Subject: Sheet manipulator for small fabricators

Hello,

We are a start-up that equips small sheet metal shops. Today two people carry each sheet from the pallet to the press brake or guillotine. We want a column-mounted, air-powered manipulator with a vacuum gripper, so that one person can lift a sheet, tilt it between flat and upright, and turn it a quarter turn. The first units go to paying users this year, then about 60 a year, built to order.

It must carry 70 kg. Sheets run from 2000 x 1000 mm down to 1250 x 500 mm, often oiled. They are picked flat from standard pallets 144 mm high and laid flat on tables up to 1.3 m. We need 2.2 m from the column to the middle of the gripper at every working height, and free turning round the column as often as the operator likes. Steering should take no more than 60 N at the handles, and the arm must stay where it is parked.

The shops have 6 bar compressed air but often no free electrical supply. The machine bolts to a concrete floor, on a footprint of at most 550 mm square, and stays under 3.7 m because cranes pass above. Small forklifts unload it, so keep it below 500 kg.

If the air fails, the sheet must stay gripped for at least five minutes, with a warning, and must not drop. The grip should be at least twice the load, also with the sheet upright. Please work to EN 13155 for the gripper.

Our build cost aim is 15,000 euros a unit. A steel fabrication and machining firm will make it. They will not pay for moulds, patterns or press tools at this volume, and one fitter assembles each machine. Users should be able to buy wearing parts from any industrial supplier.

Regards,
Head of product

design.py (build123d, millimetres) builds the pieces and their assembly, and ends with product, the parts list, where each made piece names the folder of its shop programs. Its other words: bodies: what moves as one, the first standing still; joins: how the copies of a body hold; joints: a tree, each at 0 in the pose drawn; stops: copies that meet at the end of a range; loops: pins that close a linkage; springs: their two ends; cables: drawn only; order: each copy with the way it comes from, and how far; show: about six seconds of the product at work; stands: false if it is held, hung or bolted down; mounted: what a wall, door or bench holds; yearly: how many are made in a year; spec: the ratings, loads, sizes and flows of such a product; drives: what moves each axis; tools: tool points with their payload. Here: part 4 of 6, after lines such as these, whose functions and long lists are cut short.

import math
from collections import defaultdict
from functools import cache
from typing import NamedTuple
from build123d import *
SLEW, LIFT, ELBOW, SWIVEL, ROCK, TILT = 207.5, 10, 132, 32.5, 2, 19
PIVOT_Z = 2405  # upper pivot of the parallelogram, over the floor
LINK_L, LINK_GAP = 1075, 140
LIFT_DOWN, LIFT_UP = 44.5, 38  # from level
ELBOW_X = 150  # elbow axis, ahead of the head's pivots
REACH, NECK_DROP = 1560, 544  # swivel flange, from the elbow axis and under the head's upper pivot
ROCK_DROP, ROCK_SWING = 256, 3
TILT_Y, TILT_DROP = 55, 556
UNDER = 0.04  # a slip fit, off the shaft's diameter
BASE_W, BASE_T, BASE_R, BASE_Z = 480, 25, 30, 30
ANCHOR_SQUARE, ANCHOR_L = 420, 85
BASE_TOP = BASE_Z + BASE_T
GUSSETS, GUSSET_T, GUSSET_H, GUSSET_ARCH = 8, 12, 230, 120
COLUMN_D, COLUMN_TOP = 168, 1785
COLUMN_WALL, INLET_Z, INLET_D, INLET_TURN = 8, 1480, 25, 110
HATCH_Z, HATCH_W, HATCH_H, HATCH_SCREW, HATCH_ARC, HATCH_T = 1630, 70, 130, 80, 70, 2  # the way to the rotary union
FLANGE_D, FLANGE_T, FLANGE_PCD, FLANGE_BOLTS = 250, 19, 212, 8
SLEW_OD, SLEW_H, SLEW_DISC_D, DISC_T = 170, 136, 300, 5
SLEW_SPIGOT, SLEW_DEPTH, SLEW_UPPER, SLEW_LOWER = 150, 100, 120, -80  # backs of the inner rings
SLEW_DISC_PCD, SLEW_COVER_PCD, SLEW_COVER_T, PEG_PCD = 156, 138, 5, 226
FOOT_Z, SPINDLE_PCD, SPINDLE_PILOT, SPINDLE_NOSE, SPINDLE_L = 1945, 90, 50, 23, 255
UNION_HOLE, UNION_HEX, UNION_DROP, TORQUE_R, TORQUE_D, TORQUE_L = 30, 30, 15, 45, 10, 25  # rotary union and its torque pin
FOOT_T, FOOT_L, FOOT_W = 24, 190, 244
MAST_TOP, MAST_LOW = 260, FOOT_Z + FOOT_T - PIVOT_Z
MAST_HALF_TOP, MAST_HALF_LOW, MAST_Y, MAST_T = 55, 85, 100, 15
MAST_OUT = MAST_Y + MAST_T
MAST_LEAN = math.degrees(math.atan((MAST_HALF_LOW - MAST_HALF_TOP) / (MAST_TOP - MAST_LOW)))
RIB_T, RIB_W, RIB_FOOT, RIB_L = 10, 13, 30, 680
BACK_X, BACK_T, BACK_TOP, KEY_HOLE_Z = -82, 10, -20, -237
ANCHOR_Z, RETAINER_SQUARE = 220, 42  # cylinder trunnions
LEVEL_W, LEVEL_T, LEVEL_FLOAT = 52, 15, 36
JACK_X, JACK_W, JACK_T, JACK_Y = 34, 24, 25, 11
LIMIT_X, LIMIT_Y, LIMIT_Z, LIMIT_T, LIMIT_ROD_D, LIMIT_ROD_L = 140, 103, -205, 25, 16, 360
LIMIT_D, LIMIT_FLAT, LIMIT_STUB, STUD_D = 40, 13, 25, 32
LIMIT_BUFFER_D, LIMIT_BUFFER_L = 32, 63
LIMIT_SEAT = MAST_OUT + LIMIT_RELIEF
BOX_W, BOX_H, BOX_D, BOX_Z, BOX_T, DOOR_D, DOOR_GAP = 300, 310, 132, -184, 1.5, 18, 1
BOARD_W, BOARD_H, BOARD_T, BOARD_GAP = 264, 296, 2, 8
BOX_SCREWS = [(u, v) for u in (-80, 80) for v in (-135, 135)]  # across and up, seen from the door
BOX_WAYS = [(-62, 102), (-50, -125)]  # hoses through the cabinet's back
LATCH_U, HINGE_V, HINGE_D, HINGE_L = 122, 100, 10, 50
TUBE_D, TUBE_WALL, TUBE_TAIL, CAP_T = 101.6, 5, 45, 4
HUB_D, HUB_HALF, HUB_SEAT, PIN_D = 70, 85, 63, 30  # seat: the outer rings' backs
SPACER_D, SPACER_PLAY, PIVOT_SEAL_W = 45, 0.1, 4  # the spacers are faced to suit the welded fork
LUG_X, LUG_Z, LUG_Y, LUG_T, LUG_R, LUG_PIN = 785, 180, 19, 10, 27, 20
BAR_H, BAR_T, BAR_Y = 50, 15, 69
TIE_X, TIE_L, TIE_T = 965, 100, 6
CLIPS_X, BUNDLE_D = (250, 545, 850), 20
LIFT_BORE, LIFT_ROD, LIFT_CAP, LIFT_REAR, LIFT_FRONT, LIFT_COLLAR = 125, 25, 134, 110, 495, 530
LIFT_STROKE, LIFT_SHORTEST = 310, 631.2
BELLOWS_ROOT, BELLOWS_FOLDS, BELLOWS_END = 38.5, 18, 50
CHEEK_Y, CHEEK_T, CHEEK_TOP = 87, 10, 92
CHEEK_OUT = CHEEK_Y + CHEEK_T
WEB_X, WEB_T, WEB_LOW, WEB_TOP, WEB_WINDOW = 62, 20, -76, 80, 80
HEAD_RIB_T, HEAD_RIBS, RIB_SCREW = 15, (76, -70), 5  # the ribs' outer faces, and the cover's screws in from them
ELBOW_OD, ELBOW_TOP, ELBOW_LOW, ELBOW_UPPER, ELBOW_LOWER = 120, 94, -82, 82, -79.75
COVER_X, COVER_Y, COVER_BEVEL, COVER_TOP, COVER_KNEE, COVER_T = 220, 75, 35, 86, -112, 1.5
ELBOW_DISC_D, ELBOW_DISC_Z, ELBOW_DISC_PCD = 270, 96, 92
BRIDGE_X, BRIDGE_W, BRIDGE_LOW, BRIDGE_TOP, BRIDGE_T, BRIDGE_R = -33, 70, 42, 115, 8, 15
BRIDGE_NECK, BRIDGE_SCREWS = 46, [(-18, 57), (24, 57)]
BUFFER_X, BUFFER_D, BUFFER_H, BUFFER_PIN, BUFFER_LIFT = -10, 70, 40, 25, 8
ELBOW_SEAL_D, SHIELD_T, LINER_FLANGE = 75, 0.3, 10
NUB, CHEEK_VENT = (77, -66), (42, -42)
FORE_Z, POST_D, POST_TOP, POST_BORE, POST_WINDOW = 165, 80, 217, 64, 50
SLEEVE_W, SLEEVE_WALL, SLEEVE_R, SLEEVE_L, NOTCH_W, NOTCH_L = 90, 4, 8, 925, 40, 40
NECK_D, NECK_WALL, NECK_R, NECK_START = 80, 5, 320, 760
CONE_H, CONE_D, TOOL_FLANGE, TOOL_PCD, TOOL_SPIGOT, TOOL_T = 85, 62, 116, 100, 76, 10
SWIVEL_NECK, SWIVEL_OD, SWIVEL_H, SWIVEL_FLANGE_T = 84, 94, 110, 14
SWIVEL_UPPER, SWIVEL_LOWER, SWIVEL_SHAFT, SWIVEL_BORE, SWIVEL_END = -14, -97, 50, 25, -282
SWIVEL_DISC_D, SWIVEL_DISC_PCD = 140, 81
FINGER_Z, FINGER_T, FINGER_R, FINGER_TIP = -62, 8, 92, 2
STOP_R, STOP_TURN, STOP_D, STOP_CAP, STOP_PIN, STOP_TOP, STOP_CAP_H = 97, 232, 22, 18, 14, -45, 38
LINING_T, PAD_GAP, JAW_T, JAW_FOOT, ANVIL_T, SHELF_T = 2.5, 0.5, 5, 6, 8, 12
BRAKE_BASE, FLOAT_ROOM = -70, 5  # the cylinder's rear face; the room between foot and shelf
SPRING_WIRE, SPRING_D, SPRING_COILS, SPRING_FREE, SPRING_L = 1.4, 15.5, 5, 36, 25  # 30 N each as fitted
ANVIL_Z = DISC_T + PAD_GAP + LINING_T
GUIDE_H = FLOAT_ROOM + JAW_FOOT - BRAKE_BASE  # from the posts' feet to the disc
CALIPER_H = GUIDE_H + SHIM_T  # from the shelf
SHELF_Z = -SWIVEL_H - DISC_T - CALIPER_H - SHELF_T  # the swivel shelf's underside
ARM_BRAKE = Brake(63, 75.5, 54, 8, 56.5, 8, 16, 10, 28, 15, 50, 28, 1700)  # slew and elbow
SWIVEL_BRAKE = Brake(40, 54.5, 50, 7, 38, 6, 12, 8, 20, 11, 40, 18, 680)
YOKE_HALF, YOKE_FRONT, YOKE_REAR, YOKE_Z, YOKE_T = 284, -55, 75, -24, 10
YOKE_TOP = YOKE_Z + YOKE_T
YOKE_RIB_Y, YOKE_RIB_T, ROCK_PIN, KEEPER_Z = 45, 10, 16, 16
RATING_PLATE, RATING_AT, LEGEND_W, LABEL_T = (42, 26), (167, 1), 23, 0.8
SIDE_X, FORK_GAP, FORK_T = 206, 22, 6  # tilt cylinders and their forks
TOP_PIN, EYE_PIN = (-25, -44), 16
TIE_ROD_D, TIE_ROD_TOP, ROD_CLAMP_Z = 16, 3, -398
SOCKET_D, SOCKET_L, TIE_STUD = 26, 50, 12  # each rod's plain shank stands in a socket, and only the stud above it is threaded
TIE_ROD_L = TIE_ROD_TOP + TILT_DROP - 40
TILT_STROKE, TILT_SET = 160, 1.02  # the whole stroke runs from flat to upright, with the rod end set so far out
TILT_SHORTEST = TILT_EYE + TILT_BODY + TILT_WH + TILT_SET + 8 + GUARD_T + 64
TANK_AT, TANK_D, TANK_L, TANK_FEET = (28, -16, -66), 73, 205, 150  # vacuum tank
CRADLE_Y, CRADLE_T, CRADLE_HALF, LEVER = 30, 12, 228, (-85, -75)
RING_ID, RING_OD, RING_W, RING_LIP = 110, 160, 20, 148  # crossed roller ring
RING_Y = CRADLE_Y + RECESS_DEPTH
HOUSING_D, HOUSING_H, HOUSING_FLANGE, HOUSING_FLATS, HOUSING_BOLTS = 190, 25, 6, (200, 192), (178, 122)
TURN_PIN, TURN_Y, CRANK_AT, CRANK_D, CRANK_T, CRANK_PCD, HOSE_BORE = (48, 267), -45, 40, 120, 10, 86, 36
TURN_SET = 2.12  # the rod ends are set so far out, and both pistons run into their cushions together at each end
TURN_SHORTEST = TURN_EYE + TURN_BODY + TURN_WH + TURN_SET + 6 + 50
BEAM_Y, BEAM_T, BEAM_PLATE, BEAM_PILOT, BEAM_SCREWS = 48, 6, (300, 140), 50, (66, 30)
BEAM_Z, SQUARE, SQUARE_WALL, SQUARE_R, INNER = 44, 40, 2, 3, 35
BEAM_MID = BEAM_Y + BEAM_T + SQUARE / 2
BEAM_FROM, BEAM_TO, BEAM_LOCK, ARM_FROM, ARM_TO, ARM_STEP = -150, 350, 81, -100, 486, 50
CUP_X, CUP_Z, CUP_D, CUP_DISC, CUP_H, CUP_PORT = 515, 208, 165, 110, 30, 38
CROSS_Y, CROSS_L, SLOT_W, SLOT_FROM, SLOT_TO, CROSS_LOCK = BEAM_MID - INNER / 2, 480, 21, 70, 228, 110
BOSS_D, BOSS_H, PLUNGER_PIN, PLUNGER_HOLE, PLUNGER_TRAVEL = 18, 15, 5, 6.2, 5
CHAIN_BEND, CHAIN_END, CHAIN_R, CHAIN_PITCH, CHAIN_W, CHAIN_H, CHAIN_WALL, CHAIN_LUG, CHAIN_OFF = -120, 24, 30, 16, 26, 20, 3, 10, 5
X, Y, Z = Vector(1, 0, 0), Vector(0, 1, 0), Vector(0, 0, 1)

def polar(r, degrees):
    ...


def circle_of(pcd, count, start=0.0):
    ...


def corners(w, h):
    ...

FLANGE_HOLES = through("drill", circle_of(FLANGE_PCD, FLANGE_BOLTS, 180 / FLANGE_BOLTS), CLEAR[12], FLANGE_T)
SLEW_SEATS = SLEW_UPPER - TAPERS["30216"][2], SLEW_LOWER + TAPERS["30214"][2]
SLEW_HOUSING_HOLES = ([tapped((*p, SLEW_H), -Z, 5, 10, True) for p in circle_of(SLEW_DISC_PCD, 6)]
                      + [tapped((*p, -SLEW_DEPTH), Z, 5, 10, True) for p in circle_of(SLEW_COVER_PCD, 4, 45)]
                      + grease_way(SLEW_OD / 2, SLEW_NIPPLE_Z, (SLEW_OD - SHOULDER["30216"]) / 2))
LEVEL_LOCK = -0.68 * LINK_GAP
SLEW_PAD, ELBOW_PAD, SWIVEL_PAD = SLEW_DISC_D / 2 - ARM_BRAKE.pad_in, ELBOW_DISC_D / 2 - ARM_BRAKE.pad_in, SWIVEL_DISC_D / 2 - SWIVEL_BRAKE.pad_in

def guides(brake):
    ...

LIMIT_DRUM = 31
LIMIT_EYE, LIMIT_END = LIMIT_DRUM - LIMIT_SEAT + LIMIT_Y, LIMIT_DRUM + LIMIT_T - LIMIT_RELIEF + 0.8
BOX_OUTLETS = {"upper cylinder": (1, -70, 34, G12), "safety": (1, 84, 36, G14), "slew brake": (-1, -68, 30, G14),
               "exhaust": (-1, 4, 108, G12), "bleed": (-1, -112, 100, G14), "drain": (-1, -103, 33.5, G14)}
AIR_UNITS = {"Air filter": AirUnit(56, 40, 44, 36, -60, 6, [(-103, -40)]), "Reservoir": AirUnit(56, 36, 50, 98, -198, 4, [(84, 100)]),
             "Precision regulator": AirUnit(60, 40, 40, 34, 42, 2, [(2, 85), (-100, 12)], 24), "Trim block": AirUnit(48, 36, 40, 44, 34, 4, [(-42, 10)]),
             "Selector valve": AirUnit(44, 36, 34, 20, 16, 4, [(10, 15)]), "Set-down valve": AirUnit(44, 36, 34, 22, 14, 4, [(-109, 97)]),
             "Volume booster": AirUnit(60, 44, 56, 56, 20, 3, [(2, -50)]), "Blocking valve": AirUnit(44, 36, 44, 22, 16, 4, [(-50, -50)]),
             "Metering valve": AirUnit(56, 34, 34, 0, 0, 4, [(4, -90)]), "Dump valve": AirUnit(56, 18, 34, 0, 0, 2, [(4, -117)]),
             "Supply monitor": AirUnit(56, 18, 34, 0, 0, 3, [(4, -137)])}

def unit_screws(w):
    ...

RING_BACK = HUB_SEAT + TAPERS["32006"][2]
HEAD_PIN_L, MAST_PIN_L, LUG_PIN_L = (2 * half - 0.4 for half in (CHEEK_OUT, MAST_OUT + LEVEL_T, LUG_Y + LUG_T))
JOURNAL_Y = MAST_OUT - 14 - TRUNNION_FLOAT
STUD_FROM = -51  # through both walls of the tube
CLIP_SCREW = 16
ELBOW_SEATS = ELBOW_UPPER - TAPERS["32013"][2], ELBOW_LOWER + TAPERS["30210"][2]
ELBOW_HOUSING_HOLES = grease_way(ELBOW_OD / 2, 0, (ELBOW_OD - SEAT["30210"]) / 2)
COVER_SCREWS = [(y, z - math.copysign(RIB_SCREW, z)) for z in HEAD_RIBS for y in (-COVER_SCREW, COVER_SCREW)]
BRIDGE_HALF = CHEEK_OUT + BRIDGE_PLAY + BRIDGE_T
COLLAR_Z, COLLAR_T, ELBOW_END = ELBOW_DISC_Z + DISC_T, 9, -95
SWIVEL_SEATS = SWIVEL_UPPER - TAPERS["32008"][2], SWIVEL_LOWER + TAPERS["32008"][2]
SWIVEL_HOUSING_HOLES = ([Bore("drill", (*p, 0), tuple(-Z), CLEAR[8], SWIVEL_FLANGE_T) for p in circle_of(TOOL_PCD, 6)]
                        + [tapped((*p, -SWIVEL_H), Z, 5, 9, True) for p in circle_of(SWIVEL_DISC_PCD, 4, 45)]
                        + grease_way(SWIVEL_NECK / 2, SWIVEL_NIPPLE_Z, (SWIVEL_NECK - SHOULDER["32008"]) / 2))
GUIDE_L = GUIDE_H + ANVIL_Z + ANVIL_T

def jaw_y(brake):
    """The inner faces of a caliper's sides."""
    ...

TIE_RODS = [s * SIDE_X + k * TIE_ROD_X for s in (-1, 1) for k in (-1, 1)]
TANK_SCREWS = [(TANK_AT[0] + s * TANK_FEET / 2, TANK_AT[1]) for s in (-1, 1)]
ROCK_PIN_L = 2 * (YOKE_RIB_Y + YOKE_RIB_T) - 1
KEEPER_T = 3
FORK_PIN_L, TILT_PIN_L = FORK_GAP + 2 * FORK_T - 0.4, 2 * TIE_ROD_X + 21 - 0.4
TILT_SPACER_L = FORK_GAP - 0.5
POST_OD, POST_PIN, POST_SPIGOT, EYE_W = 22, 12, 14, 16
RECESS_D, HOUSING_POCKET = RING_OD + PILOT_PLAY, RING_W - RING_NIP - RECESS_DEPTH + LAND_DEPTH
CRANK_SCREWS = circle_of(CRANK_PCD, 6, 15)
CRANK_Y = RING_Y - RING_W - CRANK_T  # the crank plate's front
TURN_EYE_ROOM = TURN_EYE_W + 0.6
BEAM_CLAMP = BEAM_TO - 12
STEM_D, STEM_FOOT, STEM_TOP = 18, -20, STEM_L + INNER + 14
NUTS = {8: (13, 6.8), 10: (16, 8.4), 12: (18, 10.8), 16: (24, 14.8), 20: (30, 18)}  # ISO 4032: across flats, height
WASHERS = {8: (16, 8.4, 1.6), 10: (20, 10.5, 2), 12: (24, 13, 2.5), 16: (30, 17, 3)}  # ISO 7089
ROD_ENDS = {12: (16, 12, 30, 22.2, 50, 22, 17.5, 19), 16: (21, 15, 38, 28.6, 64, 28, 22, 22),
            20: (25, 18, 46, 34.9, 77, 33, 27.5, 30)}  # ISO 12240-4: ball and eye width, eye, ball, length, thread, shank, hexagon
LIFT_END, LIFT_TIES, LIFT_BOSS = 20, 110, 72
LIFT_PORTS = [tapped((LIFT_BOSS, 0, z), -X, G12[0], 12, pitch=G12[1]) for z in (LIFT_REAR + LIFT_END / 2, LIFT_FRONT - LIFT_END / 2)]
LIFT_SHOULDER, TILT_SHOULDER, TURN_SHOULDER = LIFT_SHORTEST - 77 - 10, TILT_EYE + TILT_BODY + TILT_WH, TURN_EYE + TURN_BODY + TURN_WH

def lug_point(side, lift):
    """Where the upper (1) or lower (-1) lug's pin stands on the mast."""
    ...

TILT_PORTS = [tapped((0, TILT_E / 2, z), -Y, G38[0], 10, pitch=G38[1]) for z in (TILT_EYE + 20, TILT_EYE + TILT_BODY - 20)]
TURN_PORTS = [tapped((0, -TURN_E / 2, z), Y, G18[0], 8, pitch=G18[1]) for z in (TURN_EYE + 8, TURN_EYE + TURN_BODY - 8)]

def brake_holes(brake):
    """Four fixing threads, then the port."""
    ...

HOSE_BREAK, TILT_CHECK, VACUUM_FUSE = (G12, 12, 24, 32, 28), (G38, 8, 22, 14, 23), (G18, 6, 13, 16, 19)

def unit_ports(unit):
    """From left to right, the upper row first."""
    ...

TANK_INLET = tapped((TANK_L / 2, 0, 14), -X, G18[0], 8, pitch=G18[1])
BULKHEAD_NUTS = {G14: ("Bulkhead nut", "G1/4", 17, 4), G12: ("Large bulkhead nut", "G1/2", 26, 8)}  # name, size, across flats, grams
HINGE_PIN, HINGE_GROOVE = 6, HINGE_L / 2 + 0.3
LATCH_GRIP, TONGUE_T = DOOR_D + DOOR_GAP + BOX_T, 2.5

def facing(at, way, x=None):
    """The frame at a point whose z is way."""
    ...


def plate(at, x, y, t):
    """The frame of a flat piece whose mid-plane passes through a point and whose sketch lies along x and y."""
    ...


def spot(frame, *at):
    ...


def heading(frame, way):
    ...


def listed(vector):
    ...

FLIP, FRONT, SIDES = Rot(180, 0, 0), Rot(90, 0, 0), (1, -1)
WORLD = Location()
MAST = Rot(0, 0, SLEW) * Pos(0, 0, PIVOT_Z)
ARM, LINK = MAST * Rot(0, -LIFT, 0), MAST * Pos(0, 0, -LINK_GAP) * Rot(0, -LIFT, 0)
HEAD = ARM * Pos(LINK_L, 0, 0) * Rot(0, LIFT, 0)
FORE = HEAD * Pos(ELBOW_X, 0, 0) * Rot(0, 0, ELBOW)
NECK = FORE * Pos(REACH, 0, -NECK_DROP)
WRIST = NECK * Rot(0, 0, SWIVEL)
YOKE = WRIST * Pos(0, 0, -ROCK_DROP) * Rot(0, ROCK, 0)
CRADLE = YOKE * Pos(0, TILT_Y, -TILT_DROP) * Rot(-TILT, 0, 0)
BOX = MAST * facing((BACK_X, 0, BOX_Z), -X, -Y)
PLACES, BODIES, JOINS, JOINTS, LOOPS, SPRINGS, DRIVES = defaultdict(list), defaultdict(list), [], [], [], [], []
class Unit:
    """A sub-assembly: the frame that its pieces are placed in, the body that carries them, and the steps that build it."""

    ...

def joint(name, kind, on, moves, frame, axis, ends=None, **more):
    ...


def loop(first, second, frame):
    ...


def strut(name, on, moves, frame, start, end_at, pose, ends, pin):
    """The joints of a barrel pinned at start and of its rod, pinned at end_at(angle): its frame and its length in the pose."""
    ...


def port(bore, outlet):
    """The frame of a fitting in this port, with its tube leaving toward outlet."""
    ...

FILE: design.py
def caliper(name, brake, on, parent, at, way):
    """Builds a brake with its guide posts, and screws these to its shelf on parent."""
    piece = lambda word: word if brake is ARM_BRAKE else f"Swivel {word.lower()}"
    unit, pad = Unit(f"{name} caliper", f"{name} caliper", parent.frame * at), f"{name} pad"
    foot = unit.put(piece("Caliper foot"), Pos(0, 0, BRAKE_BASE - JAW_FOOT))
    sides = unit.put(piece("Caliper side"), [plate((0, s * (jaw_y(brake) + JAW_T / 2), 0), X, Z, JAW_T) for s in SIDES], Z, weld=foot)
    anvil = unit.put(piece("Caliper anvil"), Pos(0, 0, ANVIL_Z), weld=sides)
    unit.put(piece("Brake lining"), Pos(0, 0, ANVIL_Z - LINING_T), -X, glue=anvil)
    ram = Unit(f"{name} brake cylinder", unit.body, unit.frame * Pos(0, 0, BRAKE_BASE))
    cylinder = ram.pair(piece("Brake cylinder barrel"), piece("Brake cylinder rod"), WORLD, Z, 60, None, pad)
    carrier = ram.put(piece("Pad carrier"), Pos(0, 0, brake.length + brake.wh), travel=20, body=pad)
    ram.put(piece("Brake lining"), Pos(0, 0, -BRAKE_BASE - PAD_GAP - LINING_T), travel=10, body=pad, glue=carrier)
    unit.add(ram, -X, 100)
    unit.screw("Button", brake.screw, 2 * brake.screw + 4, [facing((x, y, BRAKE_BASE - JAW_FOOT), -Z) for x, y in corners(brake.tg, brake.tg)])
    unit.put("Push-in elbow G1/8", Pos(0, 0, BRAKE_BASE) * port(brake_holes(brake)[-1], Z))
    for x, y in guides(brake):
        spring = unit.put("Caliper spring", Pos(x, y, ANVIL_Z - SPRING_L), X, 40, on)
        SPRINGS.append({"copy": spring, "from": [on, listed(spot(unit.frame, x, y, ANVIL_Z - SPRING_L))], "to": [unit.body, listed(spot(unit.frame, x, y, ANVIL_Z))]})
    unit.put("Guide post", [Pos(x, y, -GUIDE_H) for x, y in guides(brake)], -Z, GUIDE_L, on)
    unit.screw("Button", 6, 10, [Pos(x, y, ANVIL_Z + ANVIL_T) for x, y in guides(brake)], "Large washer", on)
    parent.add(unit, way, 100)
    parent.put("Peel shim", [at * Pos(x, y, -CALIPER_H) for x, y in guides(brake)], way, 40, on)
    parent.screw("Button", 10, 30, [at * facing((x, y, -CALIPER_H - SHELF_T), -Z) for x, y in guides(brake)], body=on)
    joint(f"{name} float", "slide", on, unit.body, unit.frame, -Z, (0, PAD_GAP))
    joint(f"{name} brake", "slide", unit.body, pad, unit.frame, Z, (0, 2 * PAD_GAP), after={f"{name} float": PAD_GAP})
    DRIVES.append({"joint": f"{name} brake", "by": cylinder, "rated": brake.newtons, "peak": round(1.05 * brake.newtons), "speed": 50})
    return unit.frame


# ======== Axes ========

LIFT_ENDS, TILT_ENDS, TURN_ENDS = (-LIFT_DOWN, LIFT_UP), (0, 90), (0, 90)
ELBOW_SWING = 180 - math.degrees(math.asin((SLEEVE_W + BUFFER_D) / 2 / (ELBOW_X - BUFFER_X)))
# The stop post meets the finger so many degrees short of it.
STOP_SHORT = math.degrees(math.acos((STOP_R ** 2 + FINGER_R ** 2 - (STOP_CAP / 2 + FINGER_TIP) ** 2) / (2 * STOP_R * FINGER_R)))
SWIVEL_ENDS = STOP_SHORT - SWIVEL - STOP_TURN, 360 - STOP_SHORT - SWIVEL - STOP_TURN
BODIES["base"] = []
joint("slew", "hinge", "base", "mast", MAST, Z)
joint("lift", "hinge", "mast", "arm", MAST, -Y, [e - LIFT for e in LIFT_ENDS])
joint("link pivot", "hinge", "mast", "link", LINK, -Y, [e - LIFT for e in LIFT_ENDS])
joint("head pivot", "hinge", "arm", "head", HEAD, Y, [e - LIFT for e in LIFT_ENDS])
loop("link", "head", HEAD * Pos(0, 0, -LINK_GAP))
joint("elbow", "hinge", "head", "forearm", FORE, Z, (-ELBOW_SWING - ELBOW, ELBOW_SWING - ELBOW))
joint("swivel", "hinge", "forearm", "wrist", WRIST, Z, SWIVEL_ENDS)
joint("rock", "hinge", "wrist", "yoke", YOKE, Y, (-ROCK_SWING - ROCK, ROCK_SWING - ROCK), holds_by="load")
joint("tilt", "hinge", "yoke", "cradle", CRADLE, -X, [e - TILT for e in TILT_ENDS])
joint("turn", "hinge", "cradle", "rotor", CRADLE, Y, TURN_ENDS)

# ======== Column and slew unit ========
# All structures are MAG welded, the stainless ones TIG; screws are set with medium thread lock.
# Screws are of class 10.9 and the 42CrMo4 comes quenched and tempered; rods and handles are cold-drawn. Liners are bonded with retaining compound.

whole = Unit("manipulator", "base", WORLD)
ANCHORS = corners(ANCHOR_SQUARE, ANCHOR_SQUARE)
anchors = whole.put("Anchor stud", [Pos(x, y, ANCHOR_L) for x, y in ANCHORS])
whole.put("Nut M16", [Pos(x, y, BASE_Z - WASHERS[16][2] - NUTS[16][1]) for x, y in ANCHORS], travel=100)
whole.put("Washer M16", [Pos(x, y, BASE_Z - WASHERS[16][2]) for x, y in ANCHORS], travel=100)

column = Unit("column", "base", WORLD)
base = column.put("Base plate", Pos(0, 0, BASE_Z))
tube = column.put("Column", Rot(0, 0, INLET_TURN) * Pos(0, 0, BASE_TOP), weld=base)
for k in range(GUSSETS):
    at = Rot(0, 0, 360 * k / GUSSETS) * plate((COLUMN_D / 2, 0, BASE_TOP), X, Z, GUSSET_T)
    column.put("Corner gusset" if k % 2 else "Gusset", at, heading(at, X + Y), 200, weld=[base, tube])
column.put("Column flange", Pos(0, 0, COLUMN_TOP - FLANGE_T), weld=tube)
whole.add(column, Z, 100)
whole.put("Washer M16", [Pos(x, y, BASE_TOP) for x, y in ANCHORS])
whole.put("Nut M16", [Pos(x, y, BASE_TOP + WASHERS[16][2]) for x, y in ANCHORS])
INLET = Rot(0, 0, INLET_TURN) * facing((COLUMN_D / 2, 0, INLET_Z), X)
whole.put("Inlet grommet", INLET, press=tube)

slew = Unit("slew unit", "base", Pos(0, 0, COLUMN_TOP))
housing = slew.put("Slew housing")
slew.put("Housing flange", way=-Z, travel=130, weld=housing)
upper = slew.taper("30216", Pos(0, 0, SLEW_SEATS[0]), housing, "base", "mast")
slew.put("Slew seal", Pos(0, 0, SLEW_H - 13), press=housing)
SPINDLE = Rot(0, 0, SLEW) * Pos(0, 0, FOOT_Z - COLUMN_TOP)
spindle = slew.put("Slew spindle", SPINDLE, travel=260, body="mast", press=upper)
JOINS.append([slew.taper("30214", Pos(0, 0, SLEW_SEATS[1]) * FLIP, housing, "base", "mast"), spindle, "press"])
slew.lock_nut(70, Rot(0, 0, SLEW) * Pos(0, 0, SLEW_LOWER) * FLIP, "mast")
slew.grease_nipple(WORLD, SLEW_HOUSING_HOLES)
UNDER_COVER = Pos(0, 0, -SLEW_DEPTH - SLEW_COVER_T)
UNION = UNDER_COVER * Pos(0, 0, -UNION_DROP)
slew.put("Slew cover", UNDER_COVER, -Z)
slew.screw("Button", 5, 12, [UNDER_COVER * facing(p, -Z) for p in circle_of(SLEW_COVER_PCD, 4, 45)])
slew.pair("Union stator", "Union rotor", UNION, -Z, 50, "base", "mast")
slew.put("Torque sleeve", UNDER_COVER * facing((TORQUE_R, 0), -Z))
slew.screw("Button", 6, TORQUE_L + SLEW_COVER_T, [UNDER_COVER * facing((TORQUE_R, 0, -TORQUE_L), -Z)])
whole.add(slew, Z, 180)
BOLTS = [Pos(*b.at[:2], COLUMN_TOP) for b in FLANGE_HOLES]
whole.screw("Cap", 12, 60, [b * Pos(0, 0, FLANGE_T) for b in BOLTS])
for b in BOLTS:
    from_below = [-Z * 30, Vector(b.position.X, b.position.Y)]
    whole.put("Washer M12", b * FLIP * Pos(0, 0, FLANGE_T), from_below)
    whole.put("Nut M12", b * FLIP * Pos(0, 0, FLANGE_T + WASHERS[12][2]), from_below)
HATCH = Rot(0, 0, INLET_TURN) * Pos(0, 0, HATCH_Z)
whole.put("Column hatch", HATCH * Rot(0, 0, -HATCH_ARC / 2), heading(HATCH, X))
whole.screw("Button", 6, 10, [HATCH * facing((COLUMN_D / 2 + HATCH_T, 0, s * HATCH_SCREW), X) for s in SIDES])
SLEW_DISC = COLUMN_TOP + SLEW_H
whole.put("Slew disc", Pos(0, 0, SLEW_DISC))
whole.screw("Countersunk", 5, 12, [Pos(*p, SLEW_DISC + DISC_T) for p in circle_of(SLEW_DISC_PCD, 6)])

# ======== Mast ========

weldment = Unit("mast", "mast", MAST)
foot = weldment.put("Mast foot", Pos(0, 0, MAST_LOW - FOOT_T))
mast_sides = weldment.put("Mast side", [plate((0, s * (MAST_Y + MAST_T / 2), 0), X, Z, MAST_T) for s in SIDES], Z, weld=foot)
for s, side in zip(SIDES, mast_sides):
    rib = Pos(MAST_HALF_LOW - RIB_T, s * MAST_Y, MAST_LOW) * Rot(0, -MAST_LEAN, 0) * plate((RIB_T / 2, 0, 0), -Y * s, Z, RIB_T)
    weldment.put("Mast rib", rib, X, weld=[side, foot])
    weldment.put("Jack block", [facing((k * JACK_X, s * MAST_OUT, -LINK_GAP), Y * s, X * k) for k in SIDES], weld=side)
back = weldment.put("Mast back", facing((BACK_X + BACK_T, 0, 0), -X, -Y), weld=[foot, *mast_sides])
SLEW_FACE = SLEW_DISC + DISC_T - PIVOT_Z
weldment.put("Slew shelf", Pos(0, 0, SLEW_FACE + CALIPER_H), -X, weld=back)
weldment.put("Limit bracket", plate((0, MAST_OUT + LIMIT_T / 2, 0), X, Z, LIMIT_T), Y, weld=mast_sides[0])

mast = Unit("on the mast", "mast", MAST)
mast.steps = whole.steps
mast.add(weldment, Z, 40)
mast.screw("Cap", 12, 45, [Pos(*p, MAST_LOW) for p in circle_of(SPINDLE_PCD, 8, 22.5)])
RISER = Pos(0, 0, FOOT_Z + SPINDLE_NOSE - PIVOT_Z) * Rot(0, 0, 90)
mast.put("Push-in elbow G1/2", RISER)
SLEW_CALIPER = caliper("slew", ARM_BRAKE, "mast", mast, facing((-SLEW_PAD, 0, SLEW_FACE), -Z, -X), -X)

# ======== Parallelogram ========

def pivots(unit, hubs):
    """Two taper roller bearings in each hub, packed with grease for life; the pin's screws clamp cheeks, spacers, inner rings and sleeve solid."""
    for hub, x, on in zip(hubs, (0, LINK_L), ("mast", "head")):
        unit.put("Hub liner", facing((x, -HUB_SEAT, 0), Y), travel=160, glue=hub)
        unit.put("Pivot sleeve", Pos(x, 0, 0) * FRONT, travel=160, body=on)
        for s in SIDES:
            unit.taper("32006", facing((x, s * HUB_SEAT, 0), Y * s), hub, unit.body, on)
            unit.put("Pivot seal", facing((x, s * (HUB_HALF - PIVOT_SEAL_W - 0.5), 0), Y * s), press=hub)
            unit.put(f"{on.capitalize()} spacer", facing((x, s * RING_BACK, 0), Y * s), body=on)


link = Unit("lower link", "link", LINK)
hubs = [link.put("Pivot hub", FRONT)]
bars = link.put("Link bar", [plate((0, s * (BAR_Y + BAR_T / 2), 0), X, Z, BAR_T) for s in SIDES], X, weld=hubs[0])
hubs.append(link.put("Pivot hub", Pos(LINK_L, 0, 0) * FRONT, X, weld=bars))
tie = link.put("Link tie", Pos(TIE_X, 0, -BAR_H / 2), -Z, weld=bars)
link.put("Tie grommet", Pos(TIE_X, 0, TIE_T - BAR_H / 2), press=tie)
pivots(link, hubs)
CLIPS = [Pos(x - CLIP_SCREW, BAR_Y + BAR_T / 2, BAR_H / 2) for x in CLIPS_X]
link.put("Hose clip", CLIPS)
link.screw("Button", 5, 10, [c * Pos(CLIP_SCREW, 0, 2) for c in CLIPS])

arm = Unit("main arm", "arm", ARM)
tube = arm.put("Arm tube")
hubs = arm.put("Pivot hub", [Pos(x, 0, 0) * FRONT for x in (0, LINK_L)], travel=150, weld=tube)
ARM_ENDS_AT = facing((-TUBE_TAIL, 0, 0), -X), facing((LINK_L + TUBE_TAIL, 0, 0), X, Y)
for at in ARM_ENDS_AT:
    arm.put("Arm cap", at * Pos(0, 0, -CAP_T), weld=tube)
for piece, up in (("Upper lug", Z), ("Lower lug", -Z)):
    arm.put(piece, [plate((LUG_X, s * (LUG_Y + LUG_T / 2), 0), X, up, LUG_T) for s in SIDES], up, weld=tube)
arm.put("Limit stud", facing((LIMIT_X, STUD_FROM, 0), Y), travel=110, weld=tube)
for piece, at in zip(("Blanking plug", "Push-in elbow G1/8"), ARM_ENDS_AT):
    arm.put(piece, at, travel=20)
pivots(arm, hubs)

mast.add(link, Z, 450)
mast.add(arm, Z, 480)
for s in SIDES:
    mast.put("Level plate", plate((0, s * (MAST_OUT + LEVEL_T / 2), 0), X, Z, LEVEL_T), Y * s)
    mast.screw("Button", 8, 30, [facing((0, s * (MAST_OUT + LEVEL_T), LEVEL_LOCK), Y * s)], "Large washer")
for z in (0, -LINK_GAP):
    mast.put("Mast pin", facing((0, -MAST_PIN_L / 2, z), Y), travel=270)
    mast.end_washers(Pos(0, 0, z), MAST_OUT + LEVEL_T, "Pivot washer")
for s in SIDES:
    for k in SIDES:
        jack = facing((0, s * (MAST_OUT + JACK_Y), -LINK_GAP), X * k, Z)
        mast.put("Thin nut M12", jack * Pos(0, 0, JACK_X + JACK_W), travel=20)
        mast.screw("Hex", 12, 40, [jack * Pos(0, 0, LEVEL_W / 2 + 40)])

weldment = Unit("elbow head", "head", HEAD)
ELBOW_AXIS = Pos(ELBOW_X, 0, 0)
elbow_housing = weldment.put("Elbow housing", ELBOW_AXIS)
ribs = [weldment.put("Head rib", facing((0, 0, z), -Z * s, X), Z * s, weld=elbow_housing) for s, z in zip(SIDES, HEAD_RIBS)]
web = weldment.put("Head web", facing((WEB_X, 0, 0), X, Y), -X, weld=ribs)
cheeks = [weldment.put("Head cheek", plate((0, s * (CHEEK_Y + CHEEK_T / 2), 0), X, Z, CHEEK_T), Y * s, weld=web) for s in SIDES]
weldment.put("Elbow shelf", Pos(0, 0, ELBOW_DISC_Z - CALIPER_H - SHELF_T), -Y, weld=cheeks[1])
weldment.grease_nipple(ELBOW_AXIS, ELBOW_HOUSING_HOLES)
for s in SIDES:
    weldment.screw("Button", 6, 20, [facing((NUB[0], s * CHEEK_OUT, NUB[1]), Y * s)])

head = Unit("on the head", "head", HEAD)
head.steps = whole.steps
head.add(weldment, X, 120)
for z in (0, -LINK_GAP):
    head.put("Head pin", facing((0, -HEAD_PIN_L / 2, z), Y), travel=210)
    head.end_washers(Pos(0, 0, z), CHEEK_OUT, "Pivot washer")


def stud_point(lift):
    return spot(Rot(0, -lift, 0), LIMIT_X, LIMIT_Y, 0)


# A buffer that nuts set on a rod lands on the swivel's flat and ends the lift at the top; at the bottom the cylinders' cushions end it.
DRUM = Vector(LIMIT_X, LIMIT_Y, LIMIT_Z)
frame, length = strut("limit", "mast", "arm", MAST, DRUM, stud_point, LIFT, LIFT_ENDS, Y)
limit = Unit("limit rod", "limit rod", frame)
limit.steps = whole.steps
drum = limit.put("Limit swivel", facing((0, LIMIT_SEAT - LIMIT_DRUM - LIMIT_Y, 0), Y, Z), [-Y * (LIMIT_T + 1), -Z * 200], body="limit barrel")
limit.end_washers(WORLD, LIMIT_SEAT - LIMIT_DRUM + LIMIT_END - LIMIT_Y, "Lug washer", "limit barrel", sides=(1,))
limit.pair("Rod end M16", "Rod end ball 16", Pos(0, 0, length), Y, 40, None, "arm")
limit.screw("Cap", 16, 45, [facing((0, ROD_ENDS[16][0] / 2, length), Y)], body="arm")
SHANK_END, HIGH_STOP = length - ROD_ENDS[16][4], length - (stud_point(LIFT_UP) - DRUM).length - LIMIT_FLAT
limit.put("Thin nut M16x1.5", Pos(0, 0, SHANK_END) * FLIP, Y, 40)
limit_rod = limit.put("Limit rod", Pos(0, 0, SHANK_END + 24 - LIMIT_ROD_L), -Z, LIMIT_ROD_L)
limit_buffer = limit.put("Limit buffer", Pos(0, 0, HIGH_STOP) * FLIP, travel=90, press=limit_rod)
BEHIND_BUFFER = Pos(0, 0, HIGH_STOP - LIMIT_BUFFER_L) * FLIP
for piece, z in (("Washer M16", 0), ("Nut M16x1.5", WASHERS[16][2]), ("Thin nut M16x1.5", WASHERS[16][2] + NUTS[16][1])):
    limit.put(piece, BEHIND_BUFFER * Pos(0, 0, z), travel=70)


def lift_port(side):
    """The working port: the upper cylinder pulls and the lower one pushes."""
    return port(LIFT_PORTS[1], -Z) if side > 0 else port(LIFT_PORTS[0], -Y)


def idle_port(side):
    return port(LIFT_PORTS[side < 0], Z * side)


SENSOR = Pos(LIFT_TIES / 2, -LIFT_TIES / 2, LIFT_REAR + LIFT_END + 2) * Rot(0, 0, 90)
COUPLING = Pos(LIFT_BOSS + HOSE_BREAK[3], 0, LIFT_REAR + 50)
LIFT_CYLINDERS, lift_cylinders = [], []
for side, name in ((1, "upper lift"), (-1, "lower lift")):
    frame, length = strut(name, "mast", "arm", MAST, Z * side * ANCHOR_Z, lambda lift: lug_point(side, lift), LIFT, LIFT_ENDS, -Y * side)
    unit, rod, out = Unit(f"{name} cylinder", f"{name} barrel", frame), f"{name} rod", length - LIFT_SHORTEST
    lift_cylinders += unit.pair("Lift cylinder barrel", "Lift cylinder rod", WORLD, Z, 60, None, rod, Pos(0, 0, out))
    unit.put("Hose-break valve", lift_port(side))
    unit.put("Stop valve", idle_port(side))
    if side > 0:
        unit.put("Hose coupling", COUPLING, X, 30)  # the hose carries it
    else:
        unit.put("Piston sensor", SENSOR, X, 30, clamp=lift_cylinders[2])
    boot = unit.put(f"{name.split()[0].capitalize()} bellows", Pos(0, 0, LIFT_COLLAR), travel=250, body=rod)
    unit.put("Thin nut M20x1.5", Pos(0, 0, LIFT_SHOULDER + out), body=rod)
    unit.rod_end(20, Pos(0, 0, length), "arm", rod)
    SPRINGS.append({"copy": boot, "from": [unit.body, listed(spot(frame, 0, 0, LIFT_COLLAR))], "to": [rod, listed(spot(frame, 0, 0, length - BELLOWS_END))]})
    mast.add(unit, Z if side > 0 else [-Z * 130, X * 250], 200)
    unit.steps = whole.steps
    shaft = unit.put("Trunnion shaft", FRONT, Y, 240)
    unit.screw("Set", 8, 12, [facing((0, 0, -(PIN_D - UNDER) / 2 - 12), -Z)])
    for s, mast_side in zip(SIDES, mast_sides):
        seat = facing((0, s * JOURNAL_Y, side * ANCHOR_Z), Y * s)
        outer, inner = mast.pair("Outer ring 6204", "Inner ring 6204", seat, Y * s, 40, "mast", unit.body)
        JOINS.extend([[outer, mast_side, "press"], [inner, shaft, "press"]])  # push fits, kept in by the four washers
        mast.screw("Button", 6, 12, [facing((x, s * MAST_OUT, z + side * ANCHOR_Z), Y * s) for x, z in corners(RETAINER_SQUARE, RETAINER_SQUARE)], "Large washer")
    eye = Pos(0, 0, length)
    unit.put("Lug spacer", [eye * facing((0, s * (LUG_Y - 0.05), 0), -Y * s) for s in SIDES], X, 60, "arm")
    unit.put("Lift pin", eye * facing((0, -LUG_PIN_L / 2, 0), Y), Y * -side, 65, "arm")
    unit.end_washers(eye, LUG_Y + LUG_T, "Lug washer", "arm")
    LIFT_CYLINDERS.append(frame)

# ======== Cabinet ========

case = Unit("cabinet", "mast", BOX)
shell = case.put("Cabinet shell")
for piece, s in zip(("Cabinet end", "Cabinet floor"), SIDES):
    case.put(piece, plate((0, s * (BOX_H - BOX_T) / 2, 0), X, Z, BOX_T), Y * s, weld=shell)
case.put("Door catch", Pos(BOX_W / 2 - BOX_T, 0, BOX_D - BOX_T), weld=shell)
HINGES = [facing((-(BOX_W + HINGE_D) / 2, s * HINGE_V, BOX_D + DOOR_GAP / 2), Y, X) for s in SIDES]
case.put("Hinge pin half", HINGES, -X, weld=shell)
FITTINGS = {"upper cylinder": "Push-in elbow G1/2", "safety": "Safety valve", "slew brake": "Push-in elbow G1/4",
            "exhaust": "Exhaust throttle", "bleed": "Bleed valve", "drain": "Drain cock"}
OUTLETS = {name: facing((u, s * BOX_H / 2, w), Y * s, -Z * s) for name, (s, u, w, _) in BOX_OUTLETS.items()}
for name, at in OUTLETS.items():
    case.put(FITTINGS[name], at, travel=20)
    case.put(BULKHEAD_NUTS[BOX_OUTLETS[name][3]][0], at * FLIP * Pos(0, 0, BOX_T), travel=20)

cabinet = Unit("in the cabinet", "mast", BOX)
cabinet.steps = whole.steps
cabinet.add(case, Z, 100)
cabinet.put("Board spacer", [Pos(u, v, BOX_T) for u, v in BOX_SCREWS], travel=150)
board = Unit("air board", "mast", BOX * Pos(0, 0, BOX_T + BOARD_GAP))
mounting_plate = board.put("Mounting plate")
AIR = {}  # the frames of each unit's ports
for name, size in AIR_UNITS.items():
    places = [Pos(u, v, BOARD_T) for u, v in size.places]
    board.put(name, places)
    board.screw("Button", 5, BOARD_T + 8, [at * facing((x, y, -BOARD_T), -Z) for at in places for x, y in unit_screws(size.w)])
    AIR[name] = [board.frame * at * Pos(p) for at in places for p in unit_ports(size)]
cabinet.add(board, Z, 150)
cabinet.screw("Button", 6, 20, [Pos(u, v, BOX_T + BOARD_GAP + BOARD_T) for u, v in BOX_SCREWS])
cabinet.put("Cabinet grommet", [Pos(u, v, BOX_T + BOARD_GAP + BOARD_T) for u, v in BOX_WAYS], travel=150, press=mounting_plate)

DOOR_Z = BOX_D + DOOR_GAP + DOOR_D
door = Unit("door", "door", BOX)
panel = door.put("Cabinet door", Pos(0, 0, DOOR_Z) * Rot(0, 180, 0))
door.put("Hinge eye half", HINGES, -X, weld=panel)
LATCH = Pos(LATCH_U, 0, DOOR_Z)
door.pair("Latch barrel", "Latch wing", LATCH, Z, 40, "door", "latch")
door.put("Latch nut", LATCH * FLIP * Pos(0, 0, BOX_T), travel=30)
door.put("Latch tongue", LATCH * FLIP * Pos(0, 0, LATCH_GRIP), travel=20, body="latch")
door.screw("Button", 6, 10, [LATCH * FLIP * Pos(0, 0, LATCH_GRIP + TONGUE_T)], body="latch")
cabinet.add(door, [Y * 45, Z * 60])
cabinet.put("Hinge clip", [at * Pos(0, 0, HINGE_GROOVE) for at in HINGES], -X, 20)
joint("door", "hinge", "mast", "door", BOX * HINGES[0], -Z, (0, 211), after={"latch": 90})
joint("latch", "hinge", "door", "latch", BOX * LATCH, Z, (0, 90))

# ======== Forearm and elbow ========

weldment = Unit("forearm", "forearm", FORE)
spindle = weldment.put("Elbow spindle")
sleeve = weldment.put("Forearm sleeve", Pos(0, 0, FORE_Z), X, weld=spindle)
gooseneck = Unit("gooseneck", "forearm", FORE)
neck = gooseneck.put("Gooseneck", Pos(NECK_START, 0, FORE_Z) * Rot(-90, 0, 0), X)
gooseneck.put("Tail plate", facing((NECK_START, 0, FORE_Z), -X, -Y), weld=[neck, sleeve])
weldment.add(gooseneck, X, 200)
for s in SIDES:
    weldment.put("Splice saddle", facing((SLEEVE_L, 0, FORE_Z), X, Y * s), Z * s, weld=[sleeve, neck])
weldment.put("Neck cone", Pos(REACH, 0, -NECK_DROP), -Z, weld=neck)
weldment.put("Elbow disc", Pos(0, 0, COLLAR_Z) * FLIP, travel=220)
weldment.screw("Countersunk", 5, 12, [facing((*p, ELBOW_DISC_Z), -Z) for p in circle_of(ELBOW_DISC_PCD, 6, 30)])
weldment.put("Post plug", Pos(0, 0, POST_TOP), press=spindle)

head.put("Elbow liner", ELBOW_AXIS, travel=170)
upper = head.taper("32013", ELBOW_AXIS * Pos(0, 0, ELBOW_SEATS[0]), elbow_housing, "head", "forearm")
head.put("Elbow seal", ELBOW_AXIS * Pos(0, 0, ELBOW_TOP - 10), press=elbow_housing)
head.add(weldment, Z, 220)
lower = head.taper("30210", ELBOW_AXIS * Pos(0, 0, ELBOW_SEATS[1]) * FLIP, elbow_housing, "head", "forearm")
JOINS.extend([[upper, spindle, "press"], [lower, spindle, "press"]])
ELBOW_NUT = ELBOW_AXIS * Rot(0, 0, ELBOW) * Pos(0, 0, ELBOW_LOWER) * FLIP
head.put("Grease shield", ELBOW_NUT, body="forearm")
head.lock_nut(50, ELBOW_NUT * Pos(0, 0, SHIELD_T), "forearm")
bridge = Unit("stop bridge", "head", HEAD)
buffer_post = bridge.put("Buffer post", Pos(BUFFER_X, 0, BRIDGE_TOP - BRIDGE_T), weld=bridge.put("Stop bridge"))
elbow_buffer = bridge.put("Rubber buffer", Pos(BUFFER_X, 0, BRIDGE_TOP + BUFFER_LIFT), press=buffer_post)
head.add(bridge, [-X * 90, Z * 100])
for s in SIDES:
    head.screw("Button", 8, 20, [facing((x, s * BRIDGE_HALF, z), Y * s) for x, z in BRIDGE_SCREWS])
ELBOW_CALIPER = caliper("elbow", ARM_BRAKE, "head", head, facing((ELBOW_X, -ELBOW_PAD, ELBOW_DISC_Z), Z, -Y), -Y)
cover = Unit("elbow cover", "head", HEAD)
cover.put("Cover floor", way=-Z, weld=cover.put("Elbow cover"))
head.add(cover, X, 200)
head.screw("Button", 5, 8, [facing((COVER_X, y, z), X) for y, z in COVER_SCREWS])

# ======== Swivel ========

swivel = Unit("swivel", "forearm", NECK)
housing = swivel.put("Swivel housing")
finger = swivel.put("Stop finger", Pos(0, 0, FINGER_Z), X, weld=housing)
lower = swivel.taper("32008", Pos(0, 0, SWIVEL_SEATS[1]) * FLIP, housing, "forearm", "wrist")
swivel.put("Swivel seal", Pos(0, 0, 8 - SWIVEL_H) * FLIP, press=housing)
swivel.put("Swivel disc", Pos(0, 0, -SWIVEL_H) * FLIP)
swivel.screw("Countersunk", 5, 12, [facing((*p, -SWIVEL_H - DISC_T), -Z) for p in circle_of(SWIVEL_DISC_PCD, 4, 45)])

wrist = Unit("swivel spindle", "wrist", WRIST)
wrist_spindle = wrist.put("Swivel spindle")
shelf = wrist.put("Swivel shelf", Pos(0, 0, SHELF_Z), -Z, 100, weld=wrist_spindle)
STOP = Pos(*polar(STOP_R, STOP_TURN))
stop_post = wrist.put("Stop post", STOP * Pos(0, 0, SHELF_Z), weld=shelf)
stop_sleeve = wrist.put("Stop sleeve", STOP * Pos(0, 0, STOP_TOP - STOP_CAP_H), press=stop_post)
for s in SIDES:
    wrist.put("Rock bush", facing((0, s * (SWIVEL_SHAFT / 2 - 20), -ROCK_DROP), Y * s), press=wrist_spindle)
swivel.add(wrist, -Z, 130)
upper = swivel.taper("32008", Pos(0, 0, SWIVEL_SEATS[0]), housing, "forearm", "wrist")
JOINS.extend([[upper, wrist_spindle, "press"], [lower, wrist_spindle, "press"]])
TURNED = Rot(0, 0, SWIVEL)
swivel.lock_nut(40, TURNED * Pos(0, 0, SWIVEL_UPPER), "wrist")  # an axial socket reaches it
swivel.grease_nipple(WORLD, SWIVEL_HOUSING_HOLES)
SWIVEL_CALIPER = caliper("swivel", SWIVEL_BRAKE, "wrist", swivel, TURNED * facing((0, -SWIVEL_PAD, -SWIVEL_H - DISC_T), Z, -Y), heading(TURNED, -Y))

neck = Unit("under the cone", "forearm", NECK)
neck.steps = whole.steps
neck.add(swivel, -Z, 60)
TOOL_BOLTS = [Rot(0, 0, 60 * k) * Pos(TOOL_PCD / 2, 0) * Rot(0, 0, 30) for k in range(6)]
for b in TOOL_BOLTS:
    neck.put("Cap screw M8x35", b * Pos(0, 0, TOOL_T), [Z * 38, b.position * 3])
    neck.put("Nut M8", b * FLIP * Pos(0, 0, SWIVEL_FLANGE_T), [-Z * 14, b.position * 3])

# ======== Yoke ========

weldment = Unit("yoke", "yoke", YOKE)
yoke_plate = weldment.put("Yoke plate", Pos(0, 0, YOKE_Z))
YOKE_FACE = YOKE_RIB_Y + YOKE_RIB_T
for piece, s in (("Yoke front rib", -1), ("Yoke rear rib", 1)):
    weldment.put(piece, plate((0, s * (YOKE_FACE - YOKE_RIB_T / 2), 0), X, Z, YOKE_RIB_T), Z, weld=yoke_plate)
FORKS = [s * SIDE_X + k * (FORK_GAP + FORK_T) / 2 for s in SIDES for k in SIDES]
weldment.put("Yoke lug", [plate((x, TOP_PIN[0], 0), Y, Z, FORK_T) for x in FORKS], -Z, weld=yoke_plate)
weldment.put("Rod socket", [facing((x, TILT_Y, YOKE_Z), -Z) for x in TIE_RODS], weld=yoke_plate)
weldment.put("Rating plate", Pos(RATING_AT[0], -YOKE_FACE, RATING_AT[1]) * FRONT, glue="Yoke front rib-1")
tank = Unit("vacuum tank", "yoke", YOKE * Pos(TANK_AT))
tank.put("Vacuum tank")
tank.put("Vacuum fuse", port(TANK_INLET, Y), travel=20)
weldment.add(tank, -Z, 60)
weldment.screw("Button", 6, 16, [Pos(x, y, YOKE_TOP) for x, y in TANK_SCREWS])

yoke = Unit("on the yoke", "yoke", YOKE)
yoke.steps = whole.steps
yoke.add(weldment, -Z, 70)
yoke.put("Rock spacer", [facing((0, s * (SWIVEL_SHAFT / 2 + 0.15), 0), Y * s) for s in SIDES], X, 60)
yoke.put("Rock pin", facing((0, ROCK_PIN_L - YOKE_FACE, 0), -Y), travel=120)
yoke.put("Pin keeper", Pos(0, -YOKE_FACE, 0) * FRONT)
yoke.screw("Button", 6, 12, [facing((0, -YOKE_FACE - KEEPER_T, z), -Y) for z in (0, KEEPER_Z)])

yoke.put("Tie rod", [Pos(x, TILT_Y, TIE_ROD_TOP - TIE_ROD_L) for x in TIE_RODS], -Z, 90)
for piece, z in (("Washer", YOKE_TOP), ("Nut", YOKE_TOP + WASHERS[TIE_STUD][2])):
    yoke.put(f"{piece} M{TIE_STUD}", [Pos(x, TILT_Y, z) for x in TIE_RODS], travel=20)
for s, rods in zip((-1, 1), (("Tie rod-1", "Tie rod-2"), ("Tie rod-3", "Tie rod-4"))):
    yoke.put("Rod clamp", Pos(s * SIDE_X, TILT_Y, ROD_CLAMP_Z), -Z, 140, clamp=rods)
yoke.put("Thin nut M16x1.5", [Pos(x, TILT_Y, ROD_ENDS[16][4] - TILT_DROP) for x in TIE_RODS], -Z)
for x in TIE_RODS:
    yoke.rod_end(16, facing((x, TILT_Y, -TILT_DROP), -Z, Y), "cradle")

# ======== Cradle, hub and H-frame ========

weldment = Unit("cradle weldment", "cradle", CRADLE)
cradle_plate = weldment.put("Cradle plate", plate((0, CRADLE_Y + CRADLE_T / 2, 0), X, Z, CRADLE_T))
weldment.put("Cradle cheek", [plate((x, 0, 0), Y, Z, FORK_T) for x in FORKS], -Y, weld=cradle_plate)
weldment.put("Cylinder post", [facing((s * TURN_PIN[0], CRADLE_Y, TURN_PIN[1]), -Y) for s in SIDES], weld=cradle_plate)

RING = Pos(0, RING_Y, 0) * FRONT
RING_COVER = RING * Pos(0, 0, RING_W - HOUSING_POCKET)
crank = Unit("crank", "rotor", CRADLE)
crank_plate = crank.put("Crank plate", RING * Pos(0, 0, RING_W))
crank.put("Crank post", [facing((s * CRANK_AT, CRANK_Y, s * CRANK_AT), -Y) for s in SIDES], weld=crank_plate)

cradle = Unit("cradle", "cradle", CRADLE)
cradle.add(weldment, Z, 60)
cradle.pair("Slewing ring outer", "Slewing ring inner", RING, -Y, 60, "cradle", "rotor")
cradle.put("Ring housing", RING_COVER)
cradle.screw("Cap", 8, 16, [RING_COVER * Pos(x, y, HOUSING_FLANGE) for x, y in corners(*HOUSING_BOLTS)])
cradle.put("Rotor hub", RING, Y, 60, "rotor")
cradle.add(crank, -Y, 60)
cradle.screw("Button", 8, 20, [RING * Pos(x, y, RING_W + CRANK_T) for x, y in CRANK_SCREWS], body="rotor")
cradle.put("Hub grommet", RING * Pos(0, 0, RING_W + CRANK_T), body="rotor", press=crank_plate)

# One rod is in and one is out; one pushes while the other pulls the crank through a quarter turn. Their cushions take 9.6 J together,
# and the rated sheet brings 3.
TURN_CYLINDERS, turn_cylinders = [], []
for s, name in ((1, "right turn"), (-1, "left turn")):
    frame, length = strut(name, "cradle", "rotor", CRADLE, Vector(s * TURN_PIN[0], TURN_Y, TURN_PIN[1]),
                          lambda turn: spot(Rot(0, turn, 0), s * CRANK_AT, TURN_Y, s * CRANK_AT), 0, TURN_ENDS, Y)
    unit, rod, out = Unit(f"{name} cylinder", f"{name} barrel", frame), f"{name} rod", length - TURN_SHORTEST
    turn_cylinders += unit.pair("Turn cylinder barrel", "Turn cylinder rod", WORLD, Z, 60, None, rod, Pos(0, 0, out))
    unit.put("Push-in elbow G1/8", [port(p, X * s) for p in TURN_PORTS])
    unit.put("Thin nut M12x1.25", Pos(0, 0, TURN_SHOULDER + out + TURN_SET), body=rod)
    unit.rod_end(12, Pos(0, 0, length), "rotor", rod)
    cradle.add(unit, -Y, 60)
    unit.steps = cradle.steps
    unit.screw("Button", 8, 16, [facing((0, 0.2 - TURN_EYE_ROOM / 2, 0), -Y)], "Large washer", "cradle")
    unit.screw("Button", 6, 12, [facing((0, -EYE_W / 2, length), -Y)], "Large washer", "rotor")
    TURN_CYLINDERS.append(frame)

yoke.add(cradle, Y * 1.0 - Z * 0.5, 200)
for s in SIDES:
    axis = Pos(s * SIDE_X, TILT_Y, -TILT_DROP) * Rot(0, 0, 90)
    yoke.put("Tilt spacer", axis * facing((0, -TILT_SPACER_L / 2, 0), Y), -Y, 60, "cradle")
    yoke.put("Washer M16", [axis * facing((0, k * (FORK_GAP / 2 + FORK_T), 0), Y * k) for k in SIDES], -Y, 150, "cradle")
    yoke.put("Tilt pin", axis * facing((0, -TILT_PIN_L / 2, 0), Y), X * s, 90, "cradle")
    yoke.end_screws(axis, TILT_PIN_L / 2 + 0.2, "Button", 8, 16, "cradle")

TILT_CYLINDERS, tilt_cylinders = [], []
for s, name in ((1, "right tilt"), (-1, "left tilt")):
    frame, length = strut(name, "yoke", "cradle", YOKE, Vector(s * SIDE_X, *TOP_PIN),
                          lambda tilt: spot(Pos(0, TILT_Y, -TILT_DROP) * Rot(-tilt, 0, 0), s * SIDE_X, *LEVER), TILT, TILT_ENDS, -X * s)
    unit, rod, out = Unit(f"{name} cylinder", f"{name} barrel", frame), f"{name} rod", length - TILT_SHORTEST
    tilt_cylinders += unit.pair("Tilt cylinder barrel", "Tilt cylinder rod", WORLD, Z, 60, None, rod, Pos(0, 0, out))
    unit.put("Tilt check valve", [port(p, way) for p, way in zip(TILT_PORTS, (-X * s, -Z))])
    unit.put("Thin nut M16x1.5", Pos(0, 0, TILT_SHOULDER + out + TILT_SET), body=rod)
    unit.put("Guard disc", Pos(0, 0, TILT_SHOULDER + out + TILT_SET + 8), body=rod)
    unit.rod_end(16, Pos(0, 0, length), "cradle", rod)
    yoke.add(unit, -Y, 120)
    unit.steps = whole.steps
    for z, body in ((0, "yoke"), (length, "cradle")):
        unit.put("Fork pin", facing((0, -FORK_PIN_L / 2, z), Y), -Y, 50, body)
        unit.end_screws(Pos(0, 0, z), FORK_GAP / 2 + FORK_T, "Button", 6, 10, body)
    TILT_CYLINDERS.append(frame)

beam = Unit("beam", "rotor", CRADLE)
beam_plate = beam.put("Beam plate", plate((0, BEAM_Y + BEAM_T / 2, 0), X, Z, BEAM_T))
HALVES = [Rot(0, turn, 0) * Pos(0, BEAM_MID, -BEAM_Z) for turn in (0, 180)]  # the frame repeats after half a turn
beam_sleeves = beam.put("Beam sleeve", HALVES, Y, weld=beam_plate)

for half, beam_sleeve in zip(HALVES, beam_sleeves):
    beam.put("Plunger boss", half * facing((BEAM_LOCK, 0, -SQUARE / 2), -Z), weld=beam_sleeve)
    beam.put("Clamp boss", half * facing((BEAM_CLAMP, -SQUARE / 2, 0), -Y), weld=beam_sleeve)
    beam.put("Chain bracket", half * plate((0, (SQUARE + CHAIN_OFF) / 2, 0), X, Z, CHAIN_OFF), Y, weld=beam_sleeve)

rotor = Unit("on the hub", "rotor", CRADLE)
rotor.steps = whole.steps
rotor.add(beam, Y, 60)
rotor.screw("Cap", 8, 16, [facing((x, BEAM_Y + BEAM_T, z), Y) for x, z in corners(*BEAM_SCREWS)], travel=150)


def index_slide(name, unit, lock, frame, ends, slider):
    """A slide along its frame's x that an index plunger at lock holds in one of a row of holes."""
    _, knob = unit.pair("Plunger body", "Plunger knob", lock, heading(lock, Z), 30, None, f"{name} plunger")
    joint(f"{name} plunger", "slide", unit.body, f"{name} plunger", unit.frame * lock, Z, (0, PLUNGER_TRAVEL))
    joint(name, "slide", unit.body, name, unit.frame * frame, X, ends, after={f"{name} plunger": PLUNGER_TRAVEL}, holds_by=[knob, slider])


# The frame is set by hand to the sheet: the arms slide, the crossbars swing, and the cups slide in them.
CUP_ENDS = SLOT_FROM + STEM_D / 2 - CUP_Z, SLOT_TO - STEM_D / 2 - CUP_Z
CROSS_ENDS = (-47, 76)  # until the crossbar meets the lever, or its plunger the sleeve
CUPS = {}
